Hand-over note after the visit to a farm-equipment brand. They sell through dealers and have their machines made under contract.

They want a folding, battery-powered crop-spraying drone, delivered on its own transport cart. Contractors and larger farms roll it out of a van, spray field after field, and roll it back in. Plan for 20,000 a year.

**What it must do**
- Carry 70 L (70 kg) of water-based spray and deliver up to 30 L/min.
- Fly at least 5 minutes on one charge, starting with a full tank.
- Weigh no more than 150 kg at take-off, the limit of their licence class.
- Hold its height over the crop, and sense obstacles ahead and behind.
- Tell the pilot how much liquid is left.

**Size**
- Folded on the cart: at most 1,500 mm long, 1,000 mm wide and 1,250 mm high.
- Ready to fly: it must fit on a 4 x 4 m patch.

**Handling**
- One person folds and unfolds it by hand, without tools.
- It must refuse to start a motor whose arm isn't locked open.
- The cart rolls over a farmyard, can be braked, and holds the aircraft fast in the van.
- The tank comes out for cleaning and drains completely.
- Dealers replace damaged arms and blades with hand tools.

**Their battery, which stays as it is**
- 14 cells, 52 V, 41 Ah, 15 kg. It is lowered in from above, and its floating plug engages on the way down.
- It is 300 mm wide, with an upright guide channel 30 mm wide and 6 mm deep in each side.
- The pack isn't part of the delivery.

**Environment**
- Crop protection products and liquid fertiliser, dust, sun, 0 to 40 °C. It is hosed down every day.

---

## What 70 litres asks for

I budget 41 kg for the aircraft without its battery and 12 kg for the cart. With 15 kg of battery and 70 kg of liquid, take-off comes to 126 kg. With wiring, the pieces come out about 8 kg over budget, so I size for 134 kg.

| Layout | Disc area | Ideal hover power | Verdict |
|---|---|---|---|
| Four rotors, 1.55 m | 7.6 m² | 11.2 kW | chosen |
| Six rotors, 1.29 m, three abreast in 4 m with 65 mm gaps | 7.8 m² | 11.0 kW | 2% less power for two more arms, hinges and motors |
| Eight rotors in coaxial pairs, 1.55 m | 7.6 m² | about 11.2 kW | four more motors, roughly 11 kg |

At 65% efficiency four rotors take 17.2 kW, or 330 A at 52 V. The price is that the aircraft can't stay up if one motor stops. So the flight controller keeps it inside a mapped area cleared of people, at most 10 m up and at no more than 10 m/s. If a motor stops, it cuts the others within half a second. That makes 5 m of flight, 10 × √(2 × 10 / 9.81) = 14 m of fall and, at a friction of 0.5, 10 m of slide. With half the aircraft's own size it comes to 31 m, so the aircraft stays 40 m inside the area's edge. Fence and cut-off rest on software that is still to be proven.

Each rotor lifts 134 × 9.81 / 4 = 329 N in hover, at an estimated 2,000 rpm. At the 2,600 rpm limit it lifts 329 × (2,600/2,000)² = about 560 N. That is the load case for the structure.

## Fitting the arms into 1,000 mm

- **Folding down** fails: the rear hinges are 479 mm above the ground, and the rear arms are 878 mm long.
- **Folding on one level** puts two arms side by side. Each carries a folded blade pair about 170 mm wide, so the width grows from 906 to over 1,200 mm.
- **Folding on two levels** works. The front hinges stand at 826 mm above the floor and the rear ones at 643 mm. Front arms swing back above, rear arms swing forward below.

The blades fold back along the arm. They reach 720 mm from their pivots, and the shorter arm is 774 mm, so their tips stop before the hinge.

The arms are carbon tubes, 50 × 2 mm. Where the rear tube leaves its sleeve it sees 560 N × 0.74 m = 414 N m; over 3,480 mm³ that is 119 MPa. At the 5 mm screw holes inside the sleeve it peaks near 3 × 123 = 370 MPa, against some 500 MPa for a roll-wrapped tube, which the supplier has to confirm. Aluminium of the same size adds 1.1 kg in all.

## A hinge that can't be flown half open

A cast sleeve on the tube turns between two cheeks on one 12 mm pin. The rear arm's 492 N m becomes 7.8 kN at each cheek, 63 mm apart. With 10 mm between cheek and bush, the pin bends by 78 N m, or 460 MPa. A class 12.9 shoulder screw yields near 1,100 MPa.

A lever and two links pull the arm against two stop screws and go over centre. A sprung catch locks the lever. A magnet in the lever's foot faces a Hall sensor, and the controller won't start that motor without its signal.

## Rotor drive

Hover takes 4.3 kW per rotor, which is at most 20.5 N m at 2,000 rpm. The motor is rated at 21 N m and peaks at 42; full speed asks for about 35 N m, for seconds. There is no reducer, since a 155 mm outrunner gives this torque directly. Two 6003 bearings stand 28 mm apart. If the lift wanders 80 mm off the axis in forward flight, they see 560 × 0.08 / 0.028 = 1.6 kN, half their static rating.

The blades are of nylon with 30% carbon fibre and weigh 0.35 kg each, with their mass forward against flutter. They are up to 14 mm thick at the root, so I mould a core first and then the skin round it. Thin layers cool far faster than one thick shot.

## Tank, pumps and spray

The tank rests on three load cells, which report what is left. With the front arms open, and its plug and two hoses pulled off, it lifts straight out. Two pumps hang under its sump, driven through closed cans by magnets, so no shaft seal touches the liquid. A drain plug sits at the sump's lowest place; only the pumps hang lower, so each volute has an M8 plug of its own, straight below its axis. Set square to the sump's slope, that plug would leave 28 × (1 − cos 31°) = 4 mm standing.

One spinning-disc atomizer hangs under each rear motor, on a rubber neck that gives way to a knock. The front arms stay free of hoses.

## Battery bay and cart

Two rails on each side guide the pack: just under 29 mm over both, in its 30 mm channel. The socket is rated at 500 A. Hover takes 330 A, but all four rotors at 2,600 rpm would take 330 × 1.3³ = 725 A, so the flight controller has to cap their sum; what the pack allows is to be asked of the buyer.

The cart is screwed from box tube and angle. It has two rigid castors and two braked swivels. Two toggle clamps hold the skids at opposite corners. Only friction keeps these from sliding: a hard stop pulls with 134 × 9.81 × 0.8 = 1,050 N, of which the weight holds some 390 N at a friction of 0.3, so the trays need end stops.

Four lashing eyes, sawn from 40 × 40 × 4 mm angle, sit on the outside of the rails. In a van's hard stop the cart and a full aircraft pull with 146 × 9.81 × 0.8 = 1,150 N. Two straps at 45° then take 810 N each, which bends an eye at its bolt holes by 810 × cos 45° × 0.024 = 13.7 N m, or 110 MPa; 6061-T6 yields near 240 MPa.

## Materials and processes at 20,000 a year

| Pieces | Material | Process | What it asks of the shape |
|---|---|---|---|
| Beams; crossmembers | 6063-T6; 6061-T6 | own extrusions, sawn and drilled | constant section, screw ports included |
| Forks, sleeves, levers, leg sockets, mounts, motor bases, bells, heat sinks | A380 | die casting, then reaming, tapping or turning | draft, thin ribs, pockets |
| Hubs, clamp plates | 6061-T6 | forging, faced | flat, drafted edges |
| Legs, skids | 6061-T6 | tube bending in T4, then ageing | 50 mm bend radius |
| Blades | PA6-CF30 | injection moulding, skin over core | even layers |
| Cradles, guides, stalks | PA6-GF30 | injection moulding | even walls |
| Nose, hood, tail, radomes | ASA | injection moulding | 2.5 mm shells on the covers |
| Tank | HDPE | blow moulding, 2.8 mm | feet and bosses welded on |
| Pump bodies; impellers and cans | PP-GF30; PPS-GF40 | injection moulding; drains tapped | side cores for the volutes |
| Seals, glands, necks | EPDM | rubber moulding, die cutting | |
| Cart | 6063-T6, 6061-T6 | sawn stock | straight cuts, jig-drilled |

Bought: arm tubes, motor kits, bearings, radars, cameras, pump and atomizer motors, load cells, castors and clamps.

## Leads and hoses round the hinge

Each controller gets a pair of 16 mm² leads for 83 A in hover. They pass close round the hinge pin and into the tube, where the slack slides as the arm opens. The rear arms' spray hoses take the same way, so they have a 2 mm wall to keep them round in the bend. Folded, its radius is only about 30 mm: if they kink in a folding test, they need a wider way round the pin. That leaves an 8 mm bore: 15 L/min runs at 5 m/s and loses about 0.6 bar over 1.65 m.

## Assembly and service

1. Screw beams and crossmembers together; add guides and load cells.
2. Build each arm complete, pin it into its fork, and bolt the rear forks to the frame.
3. Lower in the tank with its pumps, then bolt on the front forks with their arms.
4. Add legs, boards and covers.
5. Set the aircraft, arms folded, on its cart, then screw on the two toggle clamps and close them.

A blade comes off with the clamp plate's two bolts. A damaged arm is changed whole, because its tube is bonded.

## Check against the brief

| Target | Verdict |
|---|---|
| 70 L | to be tested by filling: by the level marks, 70 L lies some 65 mm above the 60 L mark, close under the tank's top |
| 30 L/min | to be tested; the 7 mm bores of barbs and pump outlets are the narrowest places |
| 5 min on one charge | 41 Ah / 330 A = 7.5 min to empty by calculation; to be flown |
| 150 kg at take-off | met, 134 kg, though 8 kg over my own budget |
| Height hold, obstacles | radars front and rear, forward cameras; to be tested |
| Liquid left | three load cells report it; accuracy in flight to be tested |
| 1,500 × 1,000 × 1,250 mm folded | met, about 1,320 × 906 × 1,097 mm |
| 4 × 4 m open | met, about 3.2 × 3.4 m |
| Folding by hand | no tools needed; lever effort to be tested |
| No start unlocked | missed: one sensor per arm, which reads the lever and not its catch, so the catch needs its own, whose place, magnet and lead have to be worked out; switching point to be tested |
| Cart rolls, brakes, holds | brakes, clamps and lashing eyes fitted, end stops not yet; two braked wheels hold about 0.5 × 0.6 = 0.3 g, but a van's hard stop asks 0.8 g, so the cart has to be strapped down there; rough yard and van to be tested |
| Tank out, full drain | lifts out; sump and volutes each drain at their lowest place; a volute's wall is 27.9 mm from its axis at the plug and 28.0 mm at most, so 0.1 mm stays as a film; to be tried with spray |
| Dealer repair | blades: met, two M8 screws. Arms only as a whole; the hinge pin's nut is sunk in the leg socket's flange, so spanner access is to be tested; failing that, the fork's four bolts come out and the arm leaves with its fork |
| Their battery | fits the given sizes, 302 mm between the guides for its 300 mm; plug to be tried with a pack |
| Spray, hosing, 0 to 40 °C | sealed controllers, other boards under the hood; to be tested, also with fertiliser and dust on open motors and bare aluminium; the pale HDPE tank needs a UV stabiliser |
| 20,000 a year | processes suit the volume; not costed |

Weak spots, each open until it is settled:
- Hover uses nearly all of the motors' rated torque, at an estimated speed. Their heat has to be measured at 40 °C; if it is too much, they need a longer stator.
- With glass fibre in damp nylon I estimate blade flutter near 2,900 rpm, 300 rpm above the limit. 12% is too little for a part that can break up, so the fibre is carbon, which about doubles the stiffness. If half of that gain reaches the twist, flutter moves to 2,900 × √1.5 = 3,550 rpm, 37% above the limit. This is still an estimate, and the blades need a spin test before release.
- EPDM swells in oil, and many crop protection products are oil-based concentrates. The wetted seals need another rubber, chosen by soaking it in the buyer's products; until then oil-based mixes are excluded.
- Folded arms are held only by snap-in cradles; their grip has to be worked out, as a motor's side pull reaches them nearly five times over, and needs a road test.

Open points, not yet in the model that follows:
- The catch sensors and the skids' end stops hold up its release.

design.py (build123d, millimetres) builds the pieces and their assembly, and ends with product, the parts list, where each made piece names the folder of its shop programs. Its other words: bodies: what moves as one, the first standing still; joins: how the copies of a body hold; joints: a tree, each at 0 in the pose drawn; flexible: thin and springy; stops: copies that meet at the end of a range; loops: pins that close a linkage; springs: their two ends; order: each copy with the way it comes from, and how far; show: about six seconds of the product at work; tube: a soft hose that may be pinched shut; yearly: how many are made in a year; spec: the ratings, loads, sizes and flows of such a product; drives: what moves each axis; tools: tool points with their payload; balances: it walks, flies, swims or balances; harnesses: wires and cables with their ends, holds and runs, cut to length; tolerances: datums, sizes and fits that matter, by piece. Part 1 of 5:

FILE: design.py
"""Folding spray quadcopter (70 L, four 61 inch rotors), folded and clamped on its transport cart."""

import math
from contextlib import contextmanager
from functools import cache
from typing import NamedTuple

from build123d import *


FRONT, REAR = 1, -1
RIGHT, LEFT = -1, 1
SIDES = (RIGHT, LEFT)

# Cart
RAIL_LENGTH, RAIL_HIGH, RAIL_WIDE, RAIL_WALL = 1200, 60, 20, 2
RAIL_Y, RAIL_Z = 350, 185
PLUG_X, PLUG_BORE = (-371, -338, -167, -4, 139, 172), 16
EYE_BOLT_X, EYE_LENGTH, EYE_WIDE, EYE_WALL, EYE_HOLE = (512, 545), 60, 40, 4, (24, 16)  # the hook's hole: its distance from the rail, and its size
LEDGE_X, LEDGE_WIDE, LEDGE_HIGH, LEDGE_WALL = (-430, 598), 25, 40, 6
LEDGE_Y, DECK_Z = RAIL_Y - RAIL_WIDE / 2, 159
DECK_SCREW_Y, LEDGE_Z = LEDGE_Y - 15, DECK_Z - LEDGE_WALL
CROSSBAR_X, BAR_WIDE, BAR_HIGH, BAR_WALL, BAR_LENGTH = (-412, -117, 302, 585), 25, 20, 2, 666
CASTOR_BAR_X, CLEAT_X, CLEAT_WIDE, CLEAT_HIGH, CLEAT_BOLT_X, CLEAT_SCREW_Y = (-587, -502), (-598, -462), 30, 20, (-507, -474), LEDGE_Y - 22
CRUSH_D, CRUSH_BORE = 9, 7
TRAY_X, TRAY_Y, TRAY_THICK = {FRONT: (332, 570), REAR: (-384, -136)}, (175, 333), 5
TRAY_Z = DECK_Z + TRAY_THICK
WHEEL_D, WHEEL_WIDE = 127, 32
RIGID_Y, RIGID_BOLT_Y = 258, 30
SWIVEL_X, SWIVEL_Y, SWIVEL_BOLT, SWIVEL_TRAIL, SWIVEL_TURN = 525, 274, (38, 28), 38, 215
TOGGLE_Y, TOGGLE_BOLT, TOGGLE_PIVOT, TOGGLE_OPEN, LIFT = 205, 17, 34, 95, 400

# Landing gear: each side lies in one plane that leans inward; paths are (x, height in that plane)
GEAR_D, GEAR_WALL, GEAR_BEND, GEAR_Y, GEAR_SPLAY, FOOT = 25, 2, 50, 264, 3, 18
SKID_X, SKID_HALF, SKID_KINK, SKID_CROWN, SKID_RISE = 70, 381, 332, 238, 76
COUPLER_X, COUPLER_HALF, COUPLER_TOP, COUPLER_BOLT = {end: SKID_X + end * (SKID_HALF + 0.5) for end in (FRONT, REAR)}, 30, 25, 15
LEG_PATH = {FRONT: [(398, 588), (550, 0), (SKID_X + SKID_HALF + 1, 0)], REAR: [(-251, 403), (-402, 126), (-402, 0), (SKID_X - SKID_HALF - 1, 0)]}
SKID_PATH = [(-SKID_HALF, 0), (-SKID_KINK, 0), (-SKID_CROWN, SKID_RISE), (SKID_CROWN, SKID_RISE), (SKID_KINK, 0), (SKID_HALF, 0)]
SOCKET_DEEP, SOCKET_D, SOCKET_BOLT, SOCKET_SEAT, SOCKET_FLANGE = 58, 33, 24, 17, 6.5
SOCKET_OUTLINE = {FRONT: [(-30, 96), (35, 96), (44, 10), (22, -25), (-27, -25)], REAR: [(-35, 96), (28, 96), (116, 26), (116, 8), (44, -36), (-8, -32), (-35, 10)]}
SOCKET_RIBS = {FRONT: [(0, -9), (1, 9), (2, 9)], REAR: [(0, -9), (1, 12), (2, 9)]}  # to which corner of the outline, and from where on the socket
LEG_COVER = [((-62, 48), (116, 31), 2), ((116, 31), (114, 4), 2), ((114, 4), (70, -14), 2), ((70, -14), (-34, -14), 2), ((-34, -14), (-60, 8), 2), ((-60, 8), (-62, 48), 2),
             ((0, 54, 0), (10, 54, 0), (0, 54, 10)), ((56, 54, 0), (56, 54, 10), (114, 34, 0))]
COVER_INSET = 18
BRACE_DOWN, BRACE_D, BRACE_WALL, TEE_SCREWS = 200, 20, 1.5, ((21, 19), (21, -19))

# Frame: all four fold axes lean forward; a corner's x points away from the aircraft's middle, its y inboard
TILT, FOLD_Y = 5.5, 228
FOLD_AT = {FRONT: (400, 826), REAR: (-262, 643)}
OPEN, STOWED = {FRONT: 60, REAR: 52}, {FRONT: 8, REAR: 7}
FOLD = {end: 180 - OPEN[end] - STOWED[end] for end in (FRONT, REAR)}
BEAM_Y, BEAM_WIDE, BEAM_HIGH, BEAM_WALL, BEAM_SLOPE, BEAM_PORT, BEAM_END = 188, 26, 68, 4, 16.7, 9, (-42, -10)
CHANNEL_HALF, CHANNEL_HIGH, CHANNEL_WALL, CHANNEL_WEB, CHANNEL_LIP = 201, 28, 5, 10, 34
FORK_BOLTS, FORK_THICK, FITTED_D, SPACER_D = [(x, y) for x in (-13, 24) for y in (58, 86)], 7, 8, 12
FITTED_HOLE, FITTED_POSITION, CHANNEL_POSITION = FITTED_D + 0.05, 0.05, 0.1  # how closely the jigs place these holes in the castings, and along a crossmember
GUIDE_X, GUIDE_Z, GUIDE_DEEP = (222, 303), (650, 880), 24
GUIDE_RAILS, RAIL_PROUD, SHELF_PROUD = (250, 276), 6, 22  # at half height
CELL_X, CELL_Z, CELL_HIGH, CELL_PAD, CELL_SCREW, REAR_CELL_X = 108, 802, 30, 15, 20, -12
CLIP_X, CLIP_DROP = (-15, 80, 175), 17

# Arms: x runs from the fold axis to the motor, y to the side that is outward when folded
ARM_LENGTH, ARM_OFFSET, TUBE_D, TUBE_WALL, TUBE_START, TUBE_PAST = {FRONT: 774, REAR: 878}, 20, 50, 2, 72, 31
EAR_OUT, EAR_IN, HINGE_PIN, HINGE_BUSH, SLEEVE_END, SLEEVE_D = 26.9, 16.4, 12, 14, 138, 57
PLINTH_X, PLINTH_HALF, PLINTH_Z, PEG_SCREW_X = (84, 124), 9, 30.5, 116
LATCH_PIVOT, LATCH_LUG, LINK_LENGTH, LATCH_PIN, LINK_PIN, LUG_HALF, LINK_THICK, PIN_FIT = (20, 54), (72, 60), 51, 8, 6, 3.25, 2.5, 0.03
LINK_PLAY = 0.25  # between the lug and each link
CATCH_AT, CATCH_PIN, CATCH_HALF, CATCH_PRESSED, CATCH_FLOOR, CATCH_SPRING = (68, 14), 3, 3.3, 16, 10.6, (56, 9.6, 17.6)  # on the lever
SENSOR_X, SENSOR_Y, SENSOR_D, SENSOR_LONG, FOOT_GAP = 124, 51, 6, 8, 2.4
STOP_FACE, STOP_Z, LUG_TOP = 30.5, 21.5, 6.8
GROMMET_HOLE, GROMMET_BORE, SLEEVE_WALL = 29, 26, 3.2
BUNDLE_D, BUNG_X, BUNG_LONG, SLIT_R = {FRONT: 15, REAR: 19.6}, -345, 20, 17
COLLAR_X, COLLAR_D, COLLAR_LENGTH, CRADLE_WIDE = {FRONT: 162, REAR: 186}, 57, 44, 34
ESC_X, ESC_HALF, ESC_HIGH, ESC_DEEP, ESC_SCREWS = -200, 95, 47, 47, [(x, z) for x in (-82, 82) for z in (-37, 37)]
STRAP_X, STRAP_WIDE, STRAP_THICK = 305, 32, 4
STRAP_OUTLINE = [(-29, -62, 24), (29, -62, 24), (29, 28, 30), (108, 108, 30), (108, 194, 44), (-29, 194, 44)]

# Motors: z from the tube's axis
CANT, ROTOR_RATED, ROTOR_PEAK, ROTOR_RPM = {FRONT: 4, REAR: 0}, 21, 42, 2600
MOUNT_BOLTS, MOUNT_TOP, CAP_BOTTOM, NECK_SCREW = [(x, y) for x in (-22, 22) for y in (-34, 34)], 58, -45, 22
MOUNT_ROWS = [(0, 31, 42), (16, 32, 42.4), (46, 41, 43.2), (MOUNT_TOP, 41.5, 43.5)]
STATOR_D, STATOR_BORE, STATOR_Z, STATOR_SLOTS, POLES = 155, 120, (78, 94), 36, 42
DRUM_D, DRUM_BORE, DRUM_Z, BASE_D, LEAD_X = 166, 161.6, (70, 104), 160, 69
PEG_HOLE, GLUE_LINE = 14, 0.05
SHAFT_D, BEARING_D, BEARING_WIDE, BEARING_Z = 17, 35, 10, (MOUNT_TOP, 86)
BEARING_SEAT = BEARING_D - 0.012  # M7, for the outer ring of a 6003 bearing; the shoulders carry the lift
FAN_D, FAN_VANES, FAN_SCREW_R, BELL_TOP = 196, 24, 75, 116
HUB_SCREWS, HUB_TOP, BLADE_PIVOT, ROOT_THICK, PLATE_THICK = [(x, y) for x in (-13, 13) for y in (-18, 18)], 128, 56, 14, 8
BLADE_Z = HUB_TOP + 1 + ROOT_THICK / 2
# Blade sections at even steps from the root: chord, sweep, thickness, pitch angle
BLADE_START, BLADE_STEP, BLADE_BORE = 20, 50, 12.1
BLADE_ROWS = [(38, 0, 13.4, 0), (46, 0, 13, 4), (64, 0, 12.6, 10), (79, 0, 12, 12.5), (84, 0, 11.4, 12.5), (83, 0, 10.6, 11.5), (80, 0, 9.8, 10.5), (76, 0, 9, 9.5),
              (71, 0, 8.1, 8.8), (66, 0, 7.2, 8.1), (60, 0, 6.3, 7.5), (54, 0, 5.4, 7), (47, 1, 4.4, 6.5), (39, 3, 3.4, 6), (24, 8, 2.2, 5.5)]
BLADE_PAST = (124, 129.5)  # how far each swings past its flying place, until it meets the hub's screws
BLADE_STOWED = {FRONT: (3, -3), REAR: (8, 1.5)}  # how far the inner and the outer blade point outward

# Atomizers, under the rear motors
NECK_D, STALK_Z, ATOMIZER_X, ATOMIZER_D, RING_Z, INLET_Z, DISC_Z, DISC_D, DISC_TEETH = 34, (-102, -226), -48, 66, -263, -275, -296, 72, 48
STALK_SCREWS, GUARD_SCREWS, HOSE_D, HOSE_BORE, ELBOW_X, VALVE_AT = ((-8, -140), (-46, -196)), ((0, 40), (-28, -50)), 12, 9, 42, (24, -172)
PUSH_FIT_D, PUSH_FIT_DEEP = 18, 16  # the socket for a 12 mm hose, with collet and O-ring

# Tank and pumps. A facet is three corners, or a line (x, z) of the side view with its draft; each has its mirror image.
TANK_WALL, NECK_AT, NECK_LEAN, FILLER_D, FILLER_TOP, TANK_SEAT, TANK_FLOOR, TANK_FACE = 2.8, (-132, 988), 17, 176, 46, 850, 718, 137
TANK_HALF, TANK_TOP, SUMP_CHAMFER = 248, 1010, ((88, 486), (160, 530))
TANK_BODY = [((-60, TANK_TOP), (125, TANK_TOP), 1), ((-60, TANK_TOP), (-260, 949), 1), ((-322, 875), (-268, 949), 1), ((-322, 875), (-331, 766), 1), ((-331, 766), (-286, TANK_FLOOR), 1),
             ((-286, TANK_FLOOR), (-130, TANK_FLOOR), 1), ((-130, TANK_FLOOR), (172, 808), 1), ((172, 808), (172, 950), 1), ((172, 956), (125, TANK_TOP), 1),
             ((0, TANK_HALF, 800), (100, TANK_HALF, 800), (0, TANK_HALF, 900)), ((0, TANK_HALF, 938), (100, TANK_HALF, 938), (0, 198, 1008)),
             ((-258, TANK_HALF, 800), (-258, TANK_HALF, 900), (-322, 190, 800)), ((118, TANK_HALF, 800), (118, TANK_HALF, 900), (170, 204, 800)),
             ((-254, TANK_HALF, 778), (0, TANK_HALF, 788), (-254, 200, 720)), ((-254, TANK_HALF, 892), (-60, TANK_HALF, 938), (-254, 198, 949))]
SUMP_OUTLINE = [(-212, 760), (-190, 686), (-22, 600), (-40, 552), (-28, 497), (20, 486), *SUMP_CHAMFER, (166, 575), (TANK_FACE, 630), (TANK_FACE, 716), (160, 730), (160, 830), (-100, 830)]
SUMP_HALF, PUMP_OFF, PUMP_Y, PUMP_SCREWS = 160, 46, 62, [(x, z) for x in (-27, 27) for z in (-27, 27)]
# Recesses in its flanks: outline, y of mouth and floor, draft, corner radius
TANK_RECESSES = [([(62, 700), (260, 700), (260, TANK_SEAT + 2.5), (62, TANK_SEAT + 2.5)], 260, 166, 2, 14), ([(-175, 812), (52, 812), (52, 926), (-175, 926)], TANK_HALF + 8, TANK_HALF - 11, 40, 36),
                 ([(-12, 530), (104, 530), (104, 672), (8, 672)], SUMP_HALF + 5, SUMP_HALF - 10, 40, 26)]
REAR_FOOT_X, REAR_FOOT_HALF, REAR_FOOT_THICK = (-33, 38), 60, 4  # from the rear load cell
MODULE_Z, MODULE_SCREW, PUMP_SEAL = 672, 70, 1.6
DRAIN_X, DRAIN_D, DRAIN_THREAD, DRAIN_HIGH, DRAIN_HOLE = 50, 44, 26.4, 8, 25
OUTLET_HOLE = 30
TICK_X, TICKS = (86, 104), ((868, 0), (890, 0), (913, 0), (936, 0.6))  # 45 to 60 L: the height of each, and how far the flank falls back there

# Nose and tail
SEAM_X, SHELL_WALL, RADAR_X, RADAR_Z, RADAR_D, RADOME_HIGH, ANTENNA_AT, ANTENNA_Z = 390, 2.5, 489, 957, 118, 122, (428, 160), 952
GRILLE_LINE, CHIN_LINE, VISION_X, VISION_Z = ((587, 899), (620, 844)), ((390, 731), (552, 736)), 582, 932
SHOULDER = [((390, 949), (460, 947), 2), ((390, 205, 880), (470, 203, 880), (390, 206, 830)), ((390, 205, 904), (466, 203, 902), (390, 164, 944))]
NOSE = SHOULDER + [((460, 952), (587, 901), 4), (*GRILLE_LINE, 0), ((620, 844), (586, 748), 0), ((586, 748), (552, 736), 0), (*CHIN_LINE, 0),
                   ((466, 203, 902), (548, 186, 862), (570, 140, 891)), ((480, 203, 844), (548, 186, 862), (540, 184, 790)),
                   ((548, 186, 862), (606, 118, 842), (574, 128, 760)), ((587, 104, 899), (620, 92, 844), (552, 186, 866)), ((390, 206, 786), (540, 186, 792), (390, 140, 731))]
BROW = [((390, 956), (552, 954), 0), ((552, 954), (VISION_X, 944), 0), ((VISION_X, 944), (VISION_X, 920), 0), ((VISION_X, 920), (400, 874), 0),
        ((390, 74, 956), (552, 68, 954), (390, 92, 924)), ((540, 84, 934), (VISION_X, 58, 939), (VISION_X, 62, 920))]
HOOD = SHOULDER + [((362, 949), (309, 880), 0), ((309, 880), (305, 850), 0), ((330, 205, 886), (309, 170, 878), (362, 164, 944))]
TAIL = [((-222, 694), (-330, 682), 1), ((-330, 682), (-372, 655), 0), ((-372, 655), (-351, 563), 0), ((-351, 563), (-280, 555), 1), ((-210, 555), (-210, 694), 0),
        ((-280, 172, 600), (-340, 168, 600), (-280, 172, 660)), ((-340, 168, 600), (-340, 168, 660), (-366, 120, 630)), ((-280, 172, 668), (-340, 168, 660), (-280, 130, 688))]
WELL_Y, BRACKET_X, BRACKET_HOLE, SEAM_SCREW = 112, 38, 44, (402, 118)
LOWER_WELL_Y, COMPASS_LINE = 84, ((620, 844), (586, 748))
PDB_X, PDB_HALF, PDB_Z, PDB_THICK, SOCKET_X = (-88, 60), 96, 40, 2.4, -68
HOOD_SCREWS, HUB_POSTS, SOCKET_SCREWS = [(-36, -34), (-36, 34)], [(x, y) for x in (14, 52) for y in (-30, 30)], [(SOCKET_X, -57), (SOCKET_X, 57)]
PDB_SCREWS, PDB_TRAY_SCREWS = [(x, y) for x in (-48, 31) for y in (-86, 86)], [(x, y) for x in (-44, 22) for y in (-62, 62)]
BLADES_Y, SIGNALS_Y = [side * (13.4 + 5.6 * k) for side in SIDES for k in range(5)], (-6, -2, 2, 6)
PDB_TERMINALS = {"J2": [(46, -72), (46, -86)], "J3": [(46, 72), (46, 86)], "J4": [(-76, -84), (-62, -84)], "J5": [(-76, 84), (-62, 84)]}  # plus, minus
PDB_PORTS = {"J6": (17, -86), "J7": (17, 86), "J8": (-35, -86), "J9": (-35, 86), "J10": (-11, -86), "J11": (-11, 86), "J12": (-23, 86), "J13": (-23, -86), "J14": (-28, -70),
             "J15": (-6, -42), "J16": (-6, 42), "J17": (54, 17), "J18": (54, 5.7), "J19": (54, -17), "J20": (54, -5.7)}
HUB_X, HUB_HALF, HUB_Z, HUB_THICK, DAMPER_HIGH = (6, 72), 62, 72.4, 1.6, 10
HUB_PORTS = {"J1": (11, -14), "J2": (11, 14), "J5": (26, -54), "J6": (26, 44)}
ESC_PORTS = {"J1": (-28, -5.3), "J6": (-28, 5.3), "J2": (-53, 0), "J5": (-43, 0), "J3": (-10, 0)}  # plus, minus, signals, lock sensor, atomizer
PHASE_X, PHASE_PITCH, TERMINAL_WIDE, TERMINAL_HIGH, TERMINAL_SPIGOT, SUPPLY_HOLE, BLADE_SLOT = 75, 14, 12, 10, 8, 6.2, (12.4, 1.9)
SUPPLY_D, PHASE_D, SIGNAL_D, LOCK_D, ATOMIZER_CABLE_D = 7.6, 8.5, 3.8, 3, 5.4
REAR_RADAR_DROP, REAR_RADAR_Y, RADAR_SCREWS = 72, -100, [(0, -16), (-14, 8), (14, 8)]

# Mouldings
RIB_COVE, FLOOR_COVE = 1.5, 1.2  # radii of the inside corners between walls and ribs, and on the floor
SHUT_OFF = 4  # the lean of faces on which a mould's halves meet along the pull

PITCH = {3: 0.5, 4: 0.7, 5: 0.8, 6: 1, 8: 1.25, 10: 1.5}
ADD, CUT, KEEP = Mode.ADD, Mode.SUBTRACT, Mode.INTERSECT
XY, YZ, XZ = Plane.XY, Plane.YZ, Plane.XZ
X, Y, Z = Vector(1, 0, 0), Vector(0, 1, 0), Vector(0, 0, 1)


# Features: each one works on the part that is being built


def sin(angle):
    return math.sin(math.radians(angle))


def cos(angle):
    return math.cos(math.radians(angle))


def tan(angle):
    return math.tan(math.radians(angle))


def polar(r, angle):
    return r * cos(angle), r * sin(angle)


def rect(x0, x1, y0, y1):
    return [(x0, y0), (x1, y0), (x1, y1), (x0, y1)]


def strip(a, b, wide):
    """The outline of a rib from a to b."""
    a, b = Vector(*a), Vector(*b)
    across = Z.cross(b - a).normalized() * wide / 2
    return [(p.X, p.Y) for p in (a - across, b - across, b + across, a + across)]


def rounded_path(points, r, closed):
    """Lines through (x, y) or (x, y, corner radius), with arcs of radius r at the other corners."""
    corners, ends, edges = [Vector(p[0], p[1]) for p in points], [], []
    for k, b in enumerate(corners):
        u, v = (corners[k - 1] - b).normalized(), (corners[(k + 1) % len(corners)] - b).normalized()
        radius, half = points[k][2] if len(points[k]) > 2 else r, math.acos(max(-1, min(1, u.dot(v)))) / 2
        if radius and half < 1.56 and (closed or 0 < k < len(corners) - 1):
            ends.append((b + u * radius / math.tan(half), b + (u + v).normalized() * (radius / math.sin(half) - radius), b + v * radius / math.tan(half)))
        else:
            ends.append((b,))
    for k, end in enumerate(ends):
        if len(end) > 1:
            edges.append(Edge.make_three_point_arc(*end))
        following = ends[(k + 1) % len(ends)][0]
        if (closed or k < len(ends) - 1) and (following - end[-1]).length > 1e-6:
            edges.append(Edge.make_line(end[-1], following))
    return Wire(edges)


def outline(points, r=0):
    face = Face(rounded_path(points, r, True))
    return face if face.normal_at().Z > 0 else -face


def shrunk(points, by, r=0):
    """The same outline with every side moved inward."""
    p = [Vector(q[0], q[1]) for q in points]
    turn, moved = math.copysign(1, sum(a.cross(b).Z for a, b in zip(p, p[1:] + p[:1]))), []
    for k, b in enumerate(p):
        u, v = (b - p[k - 1]).normalized(), (p[(k + 1) % len(p)] - b).normalized()
        c = b + Vector(-u.Y - v.Y, u.X + v.X) * (turn * by / (1 + u.dot(v)))
        radius = points[k][2] if len(points[k]) > 2 else r
        moved.append((c.X, c.Y, radius and max(radius - by * turn * math.copysign(1, u.cross(v).Z), 0.3)))
    return moved


def pad(points, start, end, draft=0, r=0, on=XY, mode=ADD):
    """Extrudes an outline from start to end along the plane's normal; it narrows by the draft."""
    sketch = on.offset(start).location * outline(points, r)
    if not draft:
        return extrude(sketch, abs(end - start), on.z_dir * math.copysign(1, end - start), mode=mode)
    return loft([sketch, on.offset(end).location * outline(shrunk(points, abs(end - start) * tan(draft), r))], ruled=True, mode=mode)


def turned(points, on=XY, r=0, mode=ADD):
    """Revolves (radius, height) about the plane's normal."""
    return revolve(on.location * XZ.location * outline(points, r), Axis(on.origin, on.z_dir), mode=mode)


def posts(spots, d, start, end, draft=0, on=XY, mode=ADD):
    """Round bosses or holes, d across at start."""
    way, high = on.z_dir * math.copysign(1, end - start), abs(end - start)
    feet = [Plane(on.from_local_coords((x, y, start)), x_dir=on.x_dir, z_dir=way) for x, y in spots]
    return add([Solid.make_cone(d / 2, d / 2 - high * tan(draft), high, foot) if draft else Solid.make_cylinder(d / 2, high, foot) for foot in feet], mode=mode)


def post(d, start, end, draft=0, on=XY, mode=ADD):
    return posts([(0, 0)], d, start, end, draft, on, mode)


def pattern(points, start, end, count, draft=0, r=0, first=0, mode=ADD):
    """Copies of a pad round the z axis."""
    with BuildPart(mode=Mode.PRIVATE) as one:
        pad(points, start, end, draft, r)
    return add([one.part.rotate(Axis.Z, first + 360 * k / count) for k in range(count)], mode=mode)


def piped(points, d, bore, r):
    """A tube along a path in the XY plane, bent with radius r."""
    path = rounded_path(points, r, False)
    start = Plane(path @ 0, z_dir=path % 0)
    return sweep(Face(Wire.make_circle(d / 2, start), [Wire.make_circle(bore / 2, start)]), path)


def faceted(facets, inside, inset=0, r=0):
    """The convex body round the point inside, bounded by the facets and their mirror images; r rounds its edges."""
    middle = Vector(inside)
    solid = Solid.make_box(1400, 1400, 1400, Plane(middle - Vector(700, 700, 700)))
    for a, b, c in facets:
        line = len(a) == 2
        a, b = (Vector(p[0], 0, p[1]) if line else Vector(p) for p in (a, b))
        normal = (b - a).cross(Y if line else Vector(c) - a).normalized()
        normal *= math.copysign(1, normal.dot(a - middle))
        normal = normal * cos(c) + Y * sin(c) if line else normal
        for side in SIDES if abs(normal.Y) > 1e-9 else (1,):
            way = Vector(normal.X, side * normal.Y, normal.Z)
            solid = solid.split(Plane(Vector(a.X, side * a.Y, a.Z) - way * (r or inset), z_dir=way), Keep.BOTTOM)
    return solid.offset_3d([], r - inset) if r else solid


def inside_corners(part, least=55):
    """The hollow edges at which two faces turn by more than this angle."""
    sides = {}
    for face in part.faces():
        for edge in face.edges():
            if edge.length > 1e-3:
                sides.setdefault(edge, []).append((face.normal_at(edge @ 0.5), edge % 0.5))
    pairs = {edge: found for edge, found in sides.items() if len(found) == 2}
    return ShapeList(edge for edge, ((a, along), (b, _)) in pairs.items() if a.get_angle(b) > least and a.cross(b).dot(along) < 0)


def runs(axis, most=20):
    """Picks the edges that run within this angle of an axis."""
    return lambda edge: abs((edge @ 1 - edge @ 0).dot(axis)) > edge.length * cos(most)


def on_level(axis, at):
    """Picks the edges that lie at this height along an axis."""
    return lambda edge: all(abs((edge @ k).dot(axis) - at) < 0.01 for k in (0, 0.5, 1))


class Bore(NamedTuple):
    """A machined hole: drilled, reamed or tapped to this depth."""

    at: Vector
    along: Vector
    d: float
    depth: float
    kind: str = "drill"

    @property
    def drill(self):
        return {"tap": round(self.d - PITCH.get(self.d, 0) + 0.01, 1), "ream": round(self.d - 0.2, 1)}.get(self.kind, self.d)

    @property
    def drilled_depth(self):
        return self.depth + {"tap": 2.5 * PITCH.get(self.d, 0), "ream": 1}.get(self.kind, 0)


def bores(spots, start, end, d, kind="drill", on=XY):
    return [Bore(on.from_local_coords((x, y, start)), on.z_dir * math.copysign(1, end - start), d, abs(end - start), kind) for x, y in spots]


def drill(holes):
    """Cuts machined holes, each with its drill's point."""
    tools = []
    for hole in holes:
        r, core, deep = hole.d / 2, hole.drill / 2, hole.drilled_depth
        end = [(core, hole.depth), (core, deep), (0, deep + 0.6 * core)] if deep > hole.depth else [(0, deep + 0.6 * core)]
        side = XZ.location * outline([(0, 0), (r, 0), (r, hole.depth), *end])
        tools.append(Solid.revolve(side, 360, Axis.Z).moved(Plane(hole.at, z_dir=hole.along).location))
    add(tools, mode=CUT)


def machined(blank, holes):
    with BuildPart() as piece:
        add(blank)
        drill(holes)
    return piece.part


def mirrored(part, about=XZ):
    with BuildPart() as piece:
        add(part)
        mirror(about=about, mode=Mode.REPLACE)
    return piece.part


def along_x(y=0, z=0):
    return Plane((0, y, z), x_dir=Y, z_dir=X)


def along_y(x=0, z=0):
    """Looking along -y, as XZ does: its heights are -y."""
    return Plane((x, 0, z), x_dir=X, z_dir=-Y)


def spot(frame, *point):
    return (frame * Pos(*point)).position


def way(frame, direction):
    return spot(frame, direction) - frame.position


# Places


def hand(end, side):
    """1 where a corner's z points up, -1 where the corner is turned over."""
    return -end * side


def channel_frame(end):
    return Pos(FOLD_AT[end][0], 0, FOLD_AT[end][1]) * Rot(0, TILT + (0 if end == FRONT else 180), 0)


def corner_frame(end, side):
    return channel_frame(end) * Pos(0, side * FOLD_Y, 0) * Rot(180 * (side == LEFT), 0, 0)


def upright_frame(end, side):
    return Pos(FOLD_AT[end][0], side * FOLD_Y, FOLD_AT[end][1]) * Rot(0, TILT, 0)


def root_frame(end, side):
    return corner_frame(end, side) * Rot(0, 0, STOWED[end] - 180)


def tube_frame(end, side, x):
    return root_frame(end, side) * Pos(x, ARM_OFFSET, 0)


def tip_frame(end, side):
    return tube_frame(end, side, ARM_LENGTH[end]) * Rot(CANT[end] if hand(end, side) > 0 else 180 - CANT[end], 0, 0)


def gear_frame(side):
    return Pos(0, side * GEAR_Y, TRAY_Z + FOOT) * Rot(90 + side * GEAR_SPLAY, 0, 0)


def leg_frame(end, side):
    """At the top of a leg, with z up the tube."""
    top, knee = (spot(gear_frame(side), *point) for point in LEG_PATH[end][:2])
    up, ahead = (top - knee).normalized(), way(upright_frame(end, side), X)
    return Plane(top, x_dir=ahead - up * ahead.dot(up), z_dir=up).location


def brace_frame():
    """In the middle of the brace between the rear legs: y along it, z square to both legs."""
    leg = leg_frame(REAR, RIGHT)
    at, normal = spot(leg, 0, 0, -BRACE_DOWN), Y.cross(way(leg, Z)).normalized()
    return Plane((at.X, 0, at.Z), x_dir=Y.cross(normal), z_dir=normal).location


BEAM = Pos(spot(channel_frame(FRONT), BEAM_END[0], 0, BEAM_END[1])) * Rot(0, -BEAM_SLOPE, 0)
BEAM_LENGTH = -spot(BEAM.inverse() * channel_frame(REAR), BEAM_END[0], 0, BEAM_END[1]).X
BRACE_HALF = -spot(leg_frame(REAR, RIGHT), 0, 0, -BRACE_DOWN).Y
REAR_CELL, CELL_Y = channel_frame(REAR) * Pos(REAR_CELL_X, 0, -CHANNEL_HIGH) * Rot(180, 0, 90), BEAM_Y + BEAM_WIDE / 2 - 16
FILLER = Pos(NECK_AT[0], 0, NECK_AT[1]) * Rot(0, -NECK_LEAN, 0)
DRAIN = Pos(DRAIN_X, 0, SUMP_CHAMFER[0][1])
SUMP_SLOPE = math.degrees(math.atan2(SUMP_CHAMFER[1][1] - SUMP_CHAMFER[0][1], SUMP_CHAMFER[1][0] - SUMP_CHAMFER[0][0]))
PUMP = Pos((SUMP_CHAMFER[0][0] + SUMP_CHAMFER[1][0]) / 2, 0, (SUMP_CHAMFER[0][1] + SUMP_CHAMFER[1][1]) / 2) * Rot(0, -SUMP_SLOPE, 0) * Pos(0, 0, -PUMP_OFF)
LEVER_LENGTH = math.dist(LATCH_PIVOT, LATCH_LUG) + LINK_LENGTH - 0.002  # with the arm on its stop, the toggle stands at dead centre


def beam_height(x, above=0):
    return BEAM.position.Z + (x - BEAM.position.X) * tan(BEAM_SLOPE) + above / cos(BEAM_SLOPE)


def latch_points(fold):
    """The lever's pivot and its link pin, seen from an arm that is folded by this angle."""
    pivot, lug = Vector(*LATCH_PIVOT).rotate(Axis.Z, fold), Vector(*LATCH_LUG)
    span = (pivot - lug).length
    angle = math.degrees(math.acos((LINK_LENGTH**2 + span**2 - LEVER_LENGTH**2) / (2 * LINK_LENGTH * span)))
    return pivot, lug + (pivot - lug).rotate(Axis.Z, -angle) * (LINK_LENGTH / span)


def heading(vector):
    return math.degrees(math.atan2(vector.Y, vector.X))


SHUT = Pos(*LATCH_PIVOT) * Rot(0, 0, heading(latch_points(0)[1] - Vector(*LATCH_PIVOT)))  # the lever of an open arm, seen from that arm


# Standard parts


@cache
def make_cap_screw(d, length):
    head = {3: 5.5, 4: 7, 5: 8.5, 6: 10, 8: 13}[d]
    with BuildPart() as screw:
        turned([(0, -length), (0.4 * d, -length), (d / 2, 0.1 * d - length), (d / 2, 0), (head / 2, 0), (head / 2, 0.9 * d), (0.45 * head, d), (0, d)])
        pad([polar(0.46 * d, 60 * k) for k in range(6)], d, 0.45 * d, mode=CUT)
    return screw.part


@cache
def make_button_screw(d, length):
    head = {3: 5.7, 4: 7.6, 5: 9.5, 6: 10.5, 8: 14}[d]
    with BuildPart() as screw:
        turned([(0, -length), (0.4 * d, -length), (d / 2, 0.1 * d - length), (d / 2, 0), (head / 2, 0), (head / 2, 0.08 * d), (0.42 * head, 0.28 * d), (0.21 * head, 0.55 * d), (0, 0.55 * d)])
        pad([polar(0.33 * d, 60 * k) for k in range(6)], d, 0.2 * d, mode=CUT)
    return screw.part


@cache
def make_tapping_screw(d, length):
    with BuildPart() as screw:
        turned([(0, -length), (0.1 * d, -length), (d / 2, 0.8 * d - length), (d / 2, 0), (0.95 * d, 0), (0.95 * d, 0.48 * d), (0.62 * d, 0.83 * d), (0, 0.83 * d)])
        pattern(rect(-0.45 * d, 0.45 * d, -0.1 * d, 0.1 * d), d, 0.4 * d, 4, mode=CUT)
    return screw.part


@cache
def make_lock_nut(d):
    flats, high, top = {3: (5.5, 2.4, 4), 4: (7, 3.2, 5), 5: (8, 4.7, 6.2), 6: (10, 5.2, 7), 10: (16, 8.4, 11.4)}[d]
    with BuildPart() as nut:
        pad([polar(flats / 2 / cos(30), 60 * k) for k in range(6)], 0, high)
        post(0.94 * flats, high, top, 15)
        post(d, 0, top, mode=CUT)
    return nut.part


SHOULDER_SCREWS = {6: (5, 9.5, 10, 4.5), 8: (6, 11, 13, 5.5), 12: (10, 16, 18, 9)}  # ISO 7379: thread and its length, head and its height


def make_shoulder_screw(d, length):
    (thread_d, long, head, high), r = SHOULDER_SCREWS[d], (d - PIN_FIT) / 2
    with BuildPart() as screw:
        turned([(0, -length - long), (0.4 * thread_d, -length - long), (thread_d / 2, 0.1 * thread_d - length - long), (thread_d / 2, -length), (r, -length), (r, 0),
                (head / 2, 0), (head / 2, 0.9 * high), (0.45 * head, high), (0, high)])
        pad([polar(0.29 * d, 60 * k) for k in range(6)], high, 0.45 * high, mode=CUT)
    return screw.part


def make_hexagon_screw():
    with BuildPart() as screw:
        turned([(0, -12), (1.9, -12), (2.5, -11.4), (2.5, 0), (0, 0)])
        pad([polar(4 / cos(30), 60 * k) for k in range(6)], 0, 3.5)
    return screw.part


def make_jam_nut():
    with BuildPart() as nut:
        pad([polar(4 / cos(30), 60 * k) for k in range(6)], 0, 2.5)
        post(5, 0, 2.5, mode=CUT)
    return nut.part


def make_limiter(length):
    """Flanged bush that keeps an M4 screw from crushing foam or rubber; z = 0 under the screw's head."""
    with BuildPart() as bush:
        turned([(2.15, 0), (5.25, 0), (5.25, -1), (3, -1), (3, -length), (2.15, -length)])
    return bush.part


def make_ring(d, bore, high):
    with BuildPart() as ring:
        post(d, 0, high)
        post(bore, 0, high, mode=CUT)
    return ring.part


def make_dowel(d, length):
    with BuildPart() as dowel:
        turned([(0, 0), (0.4 * d, 0), (d / 2, 0.1 * d), (d / 2, length - 0.1 * d), (0.4 * d, length), (0, length)])
    return dowel.part


def make_bearing_ring(outer):
    r, wide = BEARING_D / 2, BEARING_WIDE
    with BuildPart() as ring:
        turned([(11.6, 0), (r - 0.3, 0), (r, 0.3), (r, wide - 0.3), (r - 0.3, wide), (11.6, wide)] if outer else rect(SHAFT_D / 2, 11.4, 0, wide))
    return ring.part


def make_o_ring(bore, cord):
    with BuildPart() as ring:
        Torus((bore + cord) / 2, cord / 2)
    return ring.part


def make_spacer(length):
    """Hexagon spacer with an M4 stud below and an M4 hole above."""
    with BuildPart() as spacer:
        pad([polar(4, 60 * k) for k in range(6)], 0, length)
        post(4, 0, -7)
        post(4, length, length - 8, mode=CUT)
    return spacer.part


def make_damper():
    """Gel bobbin with an M4 stud below and an M4 hole above."""
    with BuildPart() as damper:
        turned([(0, -6), (2, -6), (2, 0), (5, 0), (5, 2), (4, 3.5), (5, 5), (5, DAMPER_HIGH), (2, DAMPER_HIGH), (2, 4.8), (0, 4.8)])
    return damper.part


LUG_THICK = 2


def make_terminal():
    """Soldered into a board; its screw and captive spring washer hold a ring lug."""
    half, top = TERMINAL_WIDE / 2, TERMINAL_HIGH + LUG_THICK
    with BuildPart() as terminal:
        pad(rect(-half, half, -half, half), 0, TERMINAL_HIGH, r=1)
        post(TERMINAL_SPIGOT - 0.1, 0, -2)
        turned([(0, TERMINAL_HIGH), (2.5, TERMINAL_HIGH), (2.5, top), (4.7, top), (4.7, top + 1.4), (2.4, top + 3.4), (0, top + 3.4)])
        pad([polar(1.7, 60 * k) for k in range(6)], top + 4, top + 1.4, mode=CUT)
    return terminal.part


# Cart


def box_bar(wide, high, wall, x0, x1):
    section = rect(-wide / 2, wide / 2, -high / 2, high / 2)
    with BuildPart() as bar:
        pad(section, x0, x1, r=wall + 0.5, on=YZ)
        pad(shrunk(section, wall), x0, x1, r=0.5, on=YZ, mode=CUT)
    return bar.part


def tube_holes(spots, half, wide, on=XY):
    """Through a box tube: wide in the near wall, and for an M6 screw in the far one."""
    return bores(spots, half, half - 3, wide, on=on) + bores(spots, 4 - half, -half - 1, 6.6, on=on)


def make_tube_sleeve():
    """Carries a screw's head down to the far wall of a box tube."""
    return make_ring(CRUSH_D, CRUSH_BORE, BAR_HIGH - BAR_WALL)


def rail_holes():
    return tube_holes([(x, 0) for x in PLUG_X], RAIL_WIDE / 2, PLUG_BORE, XZ) + tube_holes([(x, 0) for x in (*EYE_BOLT_X, *CLEAT_BOLT_X)], RAIL_WIDE / 2, CRUSH_D + 0.2, XZ)


def make_rail():
    return machined(box_bar(RAIL_WIDE, RAIL_HIGH, RAIL_WALL, -RAIL_LENGTH / 2, RAIL_LENGTH / 2), rail_holes())


def make_hole_plug():
    r = PLUG_BORE / 2
    with BuildPart() as plug:
        turned([(0, -5), (r - 0.6, -5), (r + 0.7, -2.6), (r + 0.7, -RAIL_WALL), (r + 0.2, -RAIL_WALL), (r + 0.2, 0), (10, 0), (9.5, 1.2), (0, 1.8)])
    return plug.part


def make_end_cap():
    section = rect(-RAIL_WIDE / 2, RAIL_WIDE / 2, -RAIL_HIGH / 2, RAIL_HIGH / 2)
    with BuildPart() as cap:
        pad(section, 0, 2, 20, r=2.5)
        pad(shrunk(section, RAIL_WALL - 0.25), 0, -10, r=1)
        pad(shrunk(section, RAIL_WALL + 1.5), 0, -10, mode=CUT)
    return cap.part


def tray_screws(end):
    return [(TRAY_X[end][0] + 16, DECK_SCREW_Y), (TRAY_X[end][1] - 14, DECK_SCREW_Y)]


def ledge_section(side):
    return [(-side * y, z) for y, z in ((0, 0), (LEDGE_WIDE, 0), (LEDGE_WIDE, LEDGE_WALL), (LEDGE_WALL, LEDGE_WALL), (LEDGE_WALL, LEDGE_HIGH), (0, LEDGE_HIGH))]


def ledge_holes(side):
    deck = [(x, side * (DECK_SCREW_Y - LEDGE_Y)) for x in (*CROSSBAR_X, *(x for end in (FRONT, REAR) for x, _ in tray_screws(end)))]
    return bores([(x, RAIL_Z - LEDGE_Z) for x in (*PLUG_X, *EYE_BOLT_X)], 0, side * (LEDGE_WALL + 3), 6, "tap", XZ) + bores(deck, LEDGE_WALL, -3, 6, "tap")


def make_ledge(side):
    with BuildPart() as ledge:
        pad(ledge_section(side), *LEDGE_X, on=YZ)
        drill(ledge_holes(side))
    return ledge.part


def bar_holes(castors):
    at = [CLEAT_SCREW_Y, RIGID_Y - RIGID_BOLT_Y, RIGID_Y + RIGID_BOLT_Y] if castors else [DECK_SCREW_Y]
    return tube_holes([(side * x, 0) for x in at for side in SIDES], BAR_HIGH / 2, CRUSH_D + 0.2 if castors else 12)


def make_crossbar(castors):
    return machined(box_bar(BAR_WIDE, BAR_HIGH, BAR_WALL, -BAR_LENGTH / 2, BAR_LENGTH / 2), bar_holes(castors))


def cleat_holes():
    top = [(x, LEDGE_Y - CLEAT_WIDE / 2 - CLEAT_SCREW_Y) for x in CASTOR_BAR_X]
    return bores([(x, 0) for x in CLEAT_BOLT_X], CLEAT_WIDE / 2, CLEAT_WIDE / 2 - 12, 6, "tap", XZ) + bores(top, CLEAT_HIGH / 2, -CLEAT_HIGH / 2 - 3, 6, "tap")


def make_cleat():
    with BuildPart() as cleat:
        pad(rect(*CLEAT_X, -CLEAT_WIDE / 2, CLEAT_WIDE / 2), -CLEAT_HIGH / 2, CLEAT_HIGH / 2)
        drill(cleat_holes())
    return cleat.part


def eye_holes():
    half, (out, d) = (EYE_BOLT_X[1] - EYE_BOLT_X[0]) / 2, EYE_HOLE
    return bores([(-half, 0), (half, 0)], EYE_WALL, -1, 6.6) + bores([(0, out)], -EYE_WIDE / 2, EYE_WALL + 1 - EYE_WIDE / 2, d, on=XZ)


def make_lashing_eye():
    """An angle on a rail's outside, with y up; its upper leg takes the hook of a strap."""
    half = EYE_WIDE / 2
    with BuildPart() as eye:
        pad([(-half, 0), (half, 0), (half, EYE_WIDE), (half - EYE_WALL, EYE_WIDE), (half - EYE_WALL, EYE_WALL), (-half, EYE_WALL)], -EYE_LENGTH / 2, EYE_LENGTH / 2, on=YZ)
        drill(eye_holes())
    return eye.part


SWIVEL_BOLTS = [(i * SWIVEL_BOLT[0], j * SWIVEL_BOLT[1]) for i in (-1, 1) for j in (-1, 1)]
RIGID_X = sum(CASTOR_BAR_X) / 2
RIGID_BOLTS = [(x - RIGID_X, j * RIGID_BOLT_Y) for x in CASTOR_BAR_X for j in (-1, 1)]
RIGID_HIGH = RAIL_Z + CLEAT_HIGH / 2


def tray_holes(end):
    top = TRAY_THICK / 2
    holes = bores(tray_screws(end), top, -top - 1, 6.6) + bores([(COUPLER_X[end] + k * TOGGLE_BOLT, TOGGLE_Y) for k in (-1, 1)], top, -top - 2, 5, "tap")
    return holes + bores([(SWIVEL_X + x, SWIVEL_Y + y) for x, y in SWIVEL_BOLTS if end == FRONT], top, -top - 1, 6.6)


def make_tray(end):
    with BuildPart() as tray:
        pad(rect(*TRAY_X[end], *TRAY_Y), -TRAY_THICK / 2, TRAY_THICK / 2)
        drill(tray_holes(end))
    return tray.part


def make_wheel():
    r, w = WHEEL_D / 2, WHEEL_WIDE / 2
    half = [(6.05, w + 2), (14, w + 2), (16, 5), (34, 5), (36, w - 1), (42, w - 1), (43, w - 3), (45, w), (r, w - 1, 11)]
    with BuildPart() as wheel:
        turned(half + [(p[0], -p[1], *p[2:]) for p in half[::-1]], on=XZ)
    return wheel.part


def castor_legs(cheek, x, z):
    """Two cheeks of 3 mm, and the axle bolt between them."""
    inside = WHEEL_WIDE / 2 + 2.3
    for side in SIDES:
        pad(cheek, side * inside, side * (inside + 3), on=XZ)
        pad([polar(10, 60 * k) for k in range(6)], side * (inside + 3), side * (inside + 10), on=along_y(x, z))
    post(12, -inside, inside, on=along_y(x, z))


def make_rigid_fork():
    axle = WHEEL_D / 2 - RIGID_HIGH
    with BuildPart() as fork:
        pad(rect(-53, 53, -41, 41), 0, -3, r=8)
        castor_legs([(-34, -3), (34, -3), (23, -45), (23, axle - 21, 22), (-23, axle - 21, 22), (-23, -45)], 0, axle)
        posts(RIGID_BOLTS, 6.6, 0, -3, mode=CUT)
    return fork.part


def make_swivel_plate():
    with BuildPart() as plate:
        pad(rect(-49, 49, -39, 39), 0, -5, r=8)
        post(66, -5, -12, 20)
        post(16, -12, -20)
        post(26, -20, -23)
        posts(SWIVEL_BOLTS, 6.6, 0, -5, mode=CUT)
    return plate.part


def make_swivel_fork():
    """With its brake pedal; the wheel trails toward +x."""
    axle = WHEEL_D / 2 - DECK_Z
    with BuildPart() as fork:
        post(76, -12.1, -19.9, -15)
        castor_legs([(-35, -19), (62, -19), (62, -40, 6), (52, -62, 20), (SWIVEL_TRAIL + 22, axle - 16, 14), (SWIVEL_TRAIL - 12, axle - 22, 16), (-30, -44, 20)], SWIVEL_TRAIL, axle)
        pad([(25, -16), (84, -16), (118, -38), (116, -41), (98, -31), (112, -62), (124, -60), (125, -63), (110, -66), (90, -27), (82, -20), (25, -20)], -18.5, 18.5, on=XZ)
        post(16.1, -10, -21, mode=CUT)
    return fork.part


def make_toggle_base():
    """The clamp reaches toward +y."""
    with BuildPart() as base:
        pad(rect(-24, 24, -22, 20), 0, 3, r=4)
        for side in SIDES:
            pad([(-22, 3), (20, 3), (12, TOGGLE_PIVOT + 9, 8), (-12, TOGGLE_PIVOT + 9, 8)], side * 6.1, side * 9, on=YZ)
        post(6, -11, 11, on=along_x(0, TOGGLE_PIVOT))
        posts([(-TOGGLE_BOLT, 0), (TOGGLE_BOLT, 0)], 5.5, 0, 3, mode=CUT)
    return base.part


TOGGLE_REACH, TOGGLE_PAD = GEAR_Y - TOGGLE_Y - COUPLER_TOP * sin(GEAR_SPLAY), FOOT + COUPLER_TOP * cos(GEAR_SPLAY)


def make_toggle_arm():
    with BuildPart() as arm:
        pad([(-8, TOGGLE_PIVOT - 8, 6), (10, TOGGLE_PIVOT - 8, 6), (30, 54), (TOGGLE_REACH + 9, 54), (TOGGLE_REACH + 9, 64), (24, 66, 6), (6, 56), (6, 68), (-8, 68)], -6, 6, on=YZ)
        posts([(0, TOGGLE_REACH)], 6, 54, 74)
        post(6.1, -6, 6, on=along_x(0, TOGGLE_PIVOT), mode=CUT)
    return arm.part


def make_toggle_pad():
    with BuildPart() as foot:
        posts([(0, TOGGLE_REACH)], 17, TOGGLE_PAD - 0.4, 54, 10)
    return foot.part


def make_toggle_handle():
    with BuildPart() as handle:
        pad([(-5, 68), (5, 68), (3, 92, 4), (14, 96, 1), (14, 102, 2), (0, 100, 20), (-14, 102, 2), (-14, 96, 1), (-3, 92, 4)], -3, 5, on=XZ)
    return handle.part


# Landing gear


def leg_holes(end):
    """For the cross bolts of socket and coupler."""
    top, knee, last = (Vector(*LEG_PATH[end][k]) for k in (0, 1, -1))
    upper = top + (knee - top).normalized() * SOCKET_BOLT
    return bores([(upper.X, upper.Y), (last.X + end * (COUPLER_BOLT - 0.5), 0)], GEAR_D / 2, -GEAR_D / 2 - 1, 5.5)


def make_leg(end):
    with BuildPart() as leg:
        piped(LEG_PATH[end], GEAR_D, GEAR_D - 2 * GEAR_WALL, GEAR_BEND)
        drill(leg_holes(end))
    return leg.part


def skid_holes():
    return bores([(k * (SKID_HALF + 0.5 - COUPLER_BOLT), 0) for k in (-1, 1)], GEAR_D / 2, -GEAR_D / 2 - 1, 5.5)


def make_skid():
    with BuildPart() as skid:
        piped(SKID_PATH, GEAR_D, GEAR_D - 2 * GEAR_WALL, GEAR_BEND)
        drill(skid_holes())
    return skid.part


def make_coupler():
    """Half of the clamp that joins leg and skid, and is their foot."""
    r, bolts = GEAR_D / 2, [(-COUPLER_BOLT, 0), (COUPLER_BOLT, 0)]
    with BuildPart() as half:
        turned([(0, -COUPLER_HALF), (r, -COUPLER_HALF), (r + 3, 1 - COUPLER_HALF), (r + 3, COUPLER_HALF - 1), (r, COUPLER_HALF), (0, COUPLER_HALF)], on=YZ)
        split(bisect_by=XY)
        pad(rect(1.5 - COUPLER_HALF, COUPLER_HALF - 1.5, -FOOT, COUPLER_TOP), 0, 4, 5, r=3)
        for x in (-25, -COUPLER_BOLT, -5, 5, COUPLER_BOLT, 25):
            pad(rect(x - 1.5, x + 1.5, 0.8 - FOOT, COUPLER_TOP - 0.8), 3, 16.5, 2)
        pad([(COUPLER_TOP + 1, 11), (9, 18), (-9, 18), (-FOOT - 1, 13), (-FOOT - 1, 24), (COUPLER_TOP + 1, 24)], -40, 40, on=YZ, mode=CUT)
        roots = inside_corners(half.part).filter_by_position(Axis.X, -27, 27)
        on_flange = roots.filter_by(on_level(Z, 4)).filter_by_position(Axis.X, -25, 25).filter_by_position(Axis.Y, 1 - FOOT, COUPLER_TOP - 2)
        fillet(roots.filter_by_position(Axis.Z, 5, 18) + on_flange, 0.8)
        posts(bolts, 12, 10, 17, 3)
        post(GEAR_D, -40, 40, on=YZ, mode=CUT)
        posts(bolts, 5.5, 10, 18, -1, mode=CUT)
    return half.part


def socket_plane(end):
    """The underside of the right fork, seen from the top of its leg."""
    return Plane(leg_frame(end, RIGHT).inverse() * upright_frame(end, RIGHT) * Pos(0, 0, -CHANNEL_HIGH - FORK_THICK))


def socket_bolt_plane(end):
    return Plane((0, 0, -SOCKET_BOLT), z_dir=way(leg_frame(end, RIGHT).inverse() * gear_frame(RIGHT), Z))


@cache
def socket_casting(end):
    seat, corners, bolt = socket_plane(end), SOCKET_OUTLINE[end], socket_bolt_plane(end).z_dir
    drop = Pos(0, 0, -SOCKET_FLANGE / seat.z_dir.Z)
    tips = [spot(drop * seat.location, x, y, 2) for x, y, _ in shrunk(corners, 3)]
    with BuildPart() as ribs:
        for k, offset in SOCKET_RIBS[end]:
            root, out = X * offset, (Vector(tips[k].X, tips[k].Y) - X * offset).normalized()
            foot = root + out * (math.sqrt(15**2 - root.cross(out).length ** 2) - root.dot(out)) + Z * (4 - SOCKET_DEEP)
            with BuildPart():
                pad(strip(root, tips[k] - Z * tips[k].Z - out * 3, 2), -SOCKET_DEEP, 70, -0.55)
                split(bisect_by=Plane(foot, z_dir=(tips[k] - Z * 4 - foot).cross(Z.cross(out))))
    with BuildPart() as socket:
        post(SOCKET_D - 1.5, -SOCKET_DEEP, 60, -0.6, on=XY.rotated((0, 0, 90)))
        flat = SOCKET_SEAT - (SOCKET_DEEP - SOCKET_BOLT + 4) * tan(0.55)
        pad(strip(bolt * -flat, bolt * flat, 10), -SOCKET_DEEP, 60, -0.55)
        add(ribs.part)
        split(bisect_by=seat.offset(-1), keep=Keep.BOTTOM)
        loft([seat.location * outline(corners, 5), drop * seat.location * outline(shrunk(corners, 0.25, 5))], ruled=True)
        post(GEAR_D - 0.6, -SOCKET_DEEP, 60, 0.6, mode=CUT)
    return socket.part


def socket_holes(end):
    seat, cross = socket_plane(end), socket_bolt_plane(end)
    holes = bores([(0, 0)], -SOCKET_DEEP, 0, GEAR_D + 0.25) + bores([(0, 0)], 0, -15, 21, on=seat) + bores([(0, 0)], SOCKET_SEAT + 0.2, -SOCKET_SEAT - 1, 5.5, on=cross)
    return holes + bores([(end * x, y) for x, y in FORK_BOLTS], 0, -12, 6, "tap", seat)


def make_socket(end, side):
    socket = machined(socket_casting(end), socket_holes(end))
    return socket if side == RIGHT else mirrored(socket)

def make_leg_cover(side):
    """Round a front leg's socket, on its cross bolt."""
    inside, seat = (20, 0, 12), COVER_INSET + SOCKET_SEAT
    with BuildPart() as cover:
        add(faceted(LEG_COVER, inside, 0, 10))
        add(faceted(LEG_COVER, inside, 2.2, 10), mode=CUT)
        split(bisect_by=XZ)
        with BuildPart():
            post(16, seat, 56, -1, on=XZ)
            add(faceted(LEG_COVER, inside, 1, 10), mode=KEEP)
        pad([(-48, 5), (46, 5), (44, -41, 5), (-46, -41, 5)], 28, 60, mode=CUT)
        pad([(-30, 5), (36, 5), (28, -38, 10), (-20, -38, 10)], -9, -20, mode=CUT)
        post(10.5, seat + 3, 60, -1, on=XZ, mode=CUT)
        post(5.5, seat, seat + 3, on=XZ, mode=CUT)
    return cover.part if side == RIGHT else mirrored(cover.part)


def make_tee(upper):
    """Half of the clamp between a rear leg and the brace, which leaves along +y."""
    leg = way(brace_frame().inverse() * leg_frame(REAR, RIGHT), Z)
    on_leg, on_brace, r, screws = Plane((0, 0, 0), z_dir=leg), Plane.ZX, GEAR_D / 2, [(x, y) for y, x in TEE_SCREWS]
    with BuildPart() as half:
        turned([(0, -31), (r, -31), (r + 3, -30), (r + 3, 30), (r, 31), (0, 31)], on=on_leg)
        turned([(0, 0), (BRACE_D / 2 + 3, 0), (BRACE_D / 2 + 3, 43), (BRACE_D / 2, 44), (0, 44)], on=on_brace)
        split(bisect_by=XY.offset(0.5))
        pad([(-27, 0), (27, 0), (27, 27, 6), (8, 40), (-8, 40), (-27, 27, 6)], 0.5, 3.5, 3)
        posts(screws, 9, 3, 6 if upper else 12, 2)
        post(GEAR_D, -40, 40, on=on_leg, mode=CUT)
        post(BRACE_D, 0, 50, on=on_brace, mode=CUT)
        posts(screws, 4 if upper else 2.7, 0, 12, -0.6, mode=CUT)
    return half.part if upper else mirrored(half.part, XY)


BRACE_LENGTH, HANGER_HUB = 2 * BRACE_HALF - 2 * 14, 24


def brace_holes():
    return bores([(0, REAR_RADAR_Y - HANGER_HUB + 10)], BRACE_D / 2, -BRACE_D / 2 - 1, 4.5)


def make_brace():
    with BuildPart() as brace:
        post(BRACE_D, -BRACE_LENGTH / 2, BRACE_LENGTH / 2, on=XZ)
        post(BRACE_D - 2 * BRACE_WALL, -BRACE_LENGTH / 2, BRACE_LENGTH / 2, on=XZ, mode=CUT)
        drill(brace_holes())
    return brace.part


@cache
def hanger_moulding():
    """Hangs the rear radar from the brace; the radar's axis is z, and the brace lies toward +y."""
    top = [(0, REAR_RADAR_DROP)]
    with BuildPart() as hanger:
        post(46, 0, -5, 10)
        pad(rect(-13, 13, 14, REAR_RADAR_DROP), 0, -13, 2, r=6)
        pad(rect(-10, 10, 17, REAR_RADAR_DROP - 2), 0, -10, 2, r=4, mode=CUT)
        posts(top, 29, 0, -HANGER_HUB, 1)
        posts(top, BRACE_D + 0.1, 0, -HANGER_HUB, -0.5, mode=CUT)
        posts(RADAR_SCREWS, 4.5, 0, -5, -1, mode=CUT)
        post(12, 0, -5, -1, mode=CUT)
    return hanger.part


def hanger_holes():
    return bores([(REAR_RADAR_DROP, 10 - HANGER_HUB)], 15, -16, 4.5, on=YZ)


def make_hanger():
    return machined(hanger_moulding(), hanger_holes())


# Centre frame


def beam_section():
    """The outline and the voids: three cells, and two screw ports in the webs between them."""
    w, h, core = BEAM_WIDE / 2 - BEAM_WALL, BEAM_HIGH / 2 - BEAM_WALL, 6
    cell = [(-w, BEAM_PORT + 1.2), (-core, BEAM_PORT + 1.2), (-core + 2.5, BEAM_PORT + core), (core - 2.5, BEAM_PORT + core), (core, BEAM_PORT + 1.2), (w, BEAM_PORT + 1.2), (w, h), (-w, h)]
    middle = [(-w, 1.2 - BEAM_PORT), (-core, 1.2 - BEAM_PORT), (-core + 2.5, core - BEAM_PORT), (core - 2.5, core - BEAM_PORT), (core, 1.2 - BEAM_PORT), (w, 1.2 - BEAM_PORT)]
    ports = [[(x, z + k * BEAM_PORT) for x, z in (polar(3.3, 30 * n) for n in range(12))] for k in (-1, 1)]
    skin = [(i * (BEAM_WIDE / 2 - a), j * (BEAM_HIGH / 2 - b)) for i, j, ab in ((1, 1, 0), (-1, 1, 1), (-1, -1, 0), (1, -1, 1)) for a, b in (((0, 1.5), (1.5, 0)), ((1.5, 0), (0, 1.5)))[ab]]
    return skin, [cell, [(y, -z) for y, z in cell], middle + [(y, -z) for y, z in middle[::-1]], *ports]


GUIDE_SCREWS = [(x, beam_height(x, above)) for x in (236, 289) for above in (-21, 21)]
CELL_PLATE_SCREWS = [(x, beam_height(x, 20)) for x in (CELL_X - 20, CELL_X + 20, CELL_X + 90)]


def cradle_seat(end):
    """The beam's outer face at a cradle's screws, seen from the collar of the right arm."""
    back, face = tube_frame(end, RIGHT, COLLAR_X[end]).inverse(), -BEAM_Y - BEAM_WIDE / 2
    a, b = (spot(back, x, face, beam_height(x)) for x in (0, 1))
    return Plane(a + (b - a) * ((1.5 - a.X) / (b.X - a.X)), x_dir=way(back * upright_frame(end, RIGHT), X), z_dir=way(back, -Y))


CRADLE_SCREWS, CRADLE_HEEL = [(-8, 0), (8, 0)], 22


def beam_holes():
    """Of the right beam, whose front end is at x = 0."""
    to_beam, inner, outer = (Pos(0, -BEAM_Y, 0) * BEAM).inverse(), -BEAM_Y + BEAM_WIDE / 2, -BEAM_Y - BEAM_WIDE / 2
    ports = [(0, k * BEAM_PORT) for k in (-1, 1)]
    holes = bores(ports, 0, -22, 8, "tap", YZ) + bores(ports, -BEAM_LENGTH, 22 - BEAM_LENGTH, 8, "tap", YZ)
    holes += bores(GUIDE_SCREWS, -inner, -inner + 7, 4, "tap", Plane(to_beam * XZ.location)) + bores(CELL_PLATE_SCREWS, -outer, -outer - 8, 4, "tap", Plane(to_beam * XZ.location))
    for end in (FRONT, REAR):
        holes += bores(CRADLE_SCREWS, 0, -7, 4, "tap", Plane(to_beam * tube_frame(end, RIGHT, COLLAR_X[end]) * cradle_seat(end).location))
    return holes + bores([((x - BEAM.position.X) / cos(BEAM_SLOPE), 0) for x in CLIP_X], -BEAM_HIGH / 2, 7 - BEAM_HIGH / 2, 4, "tap")
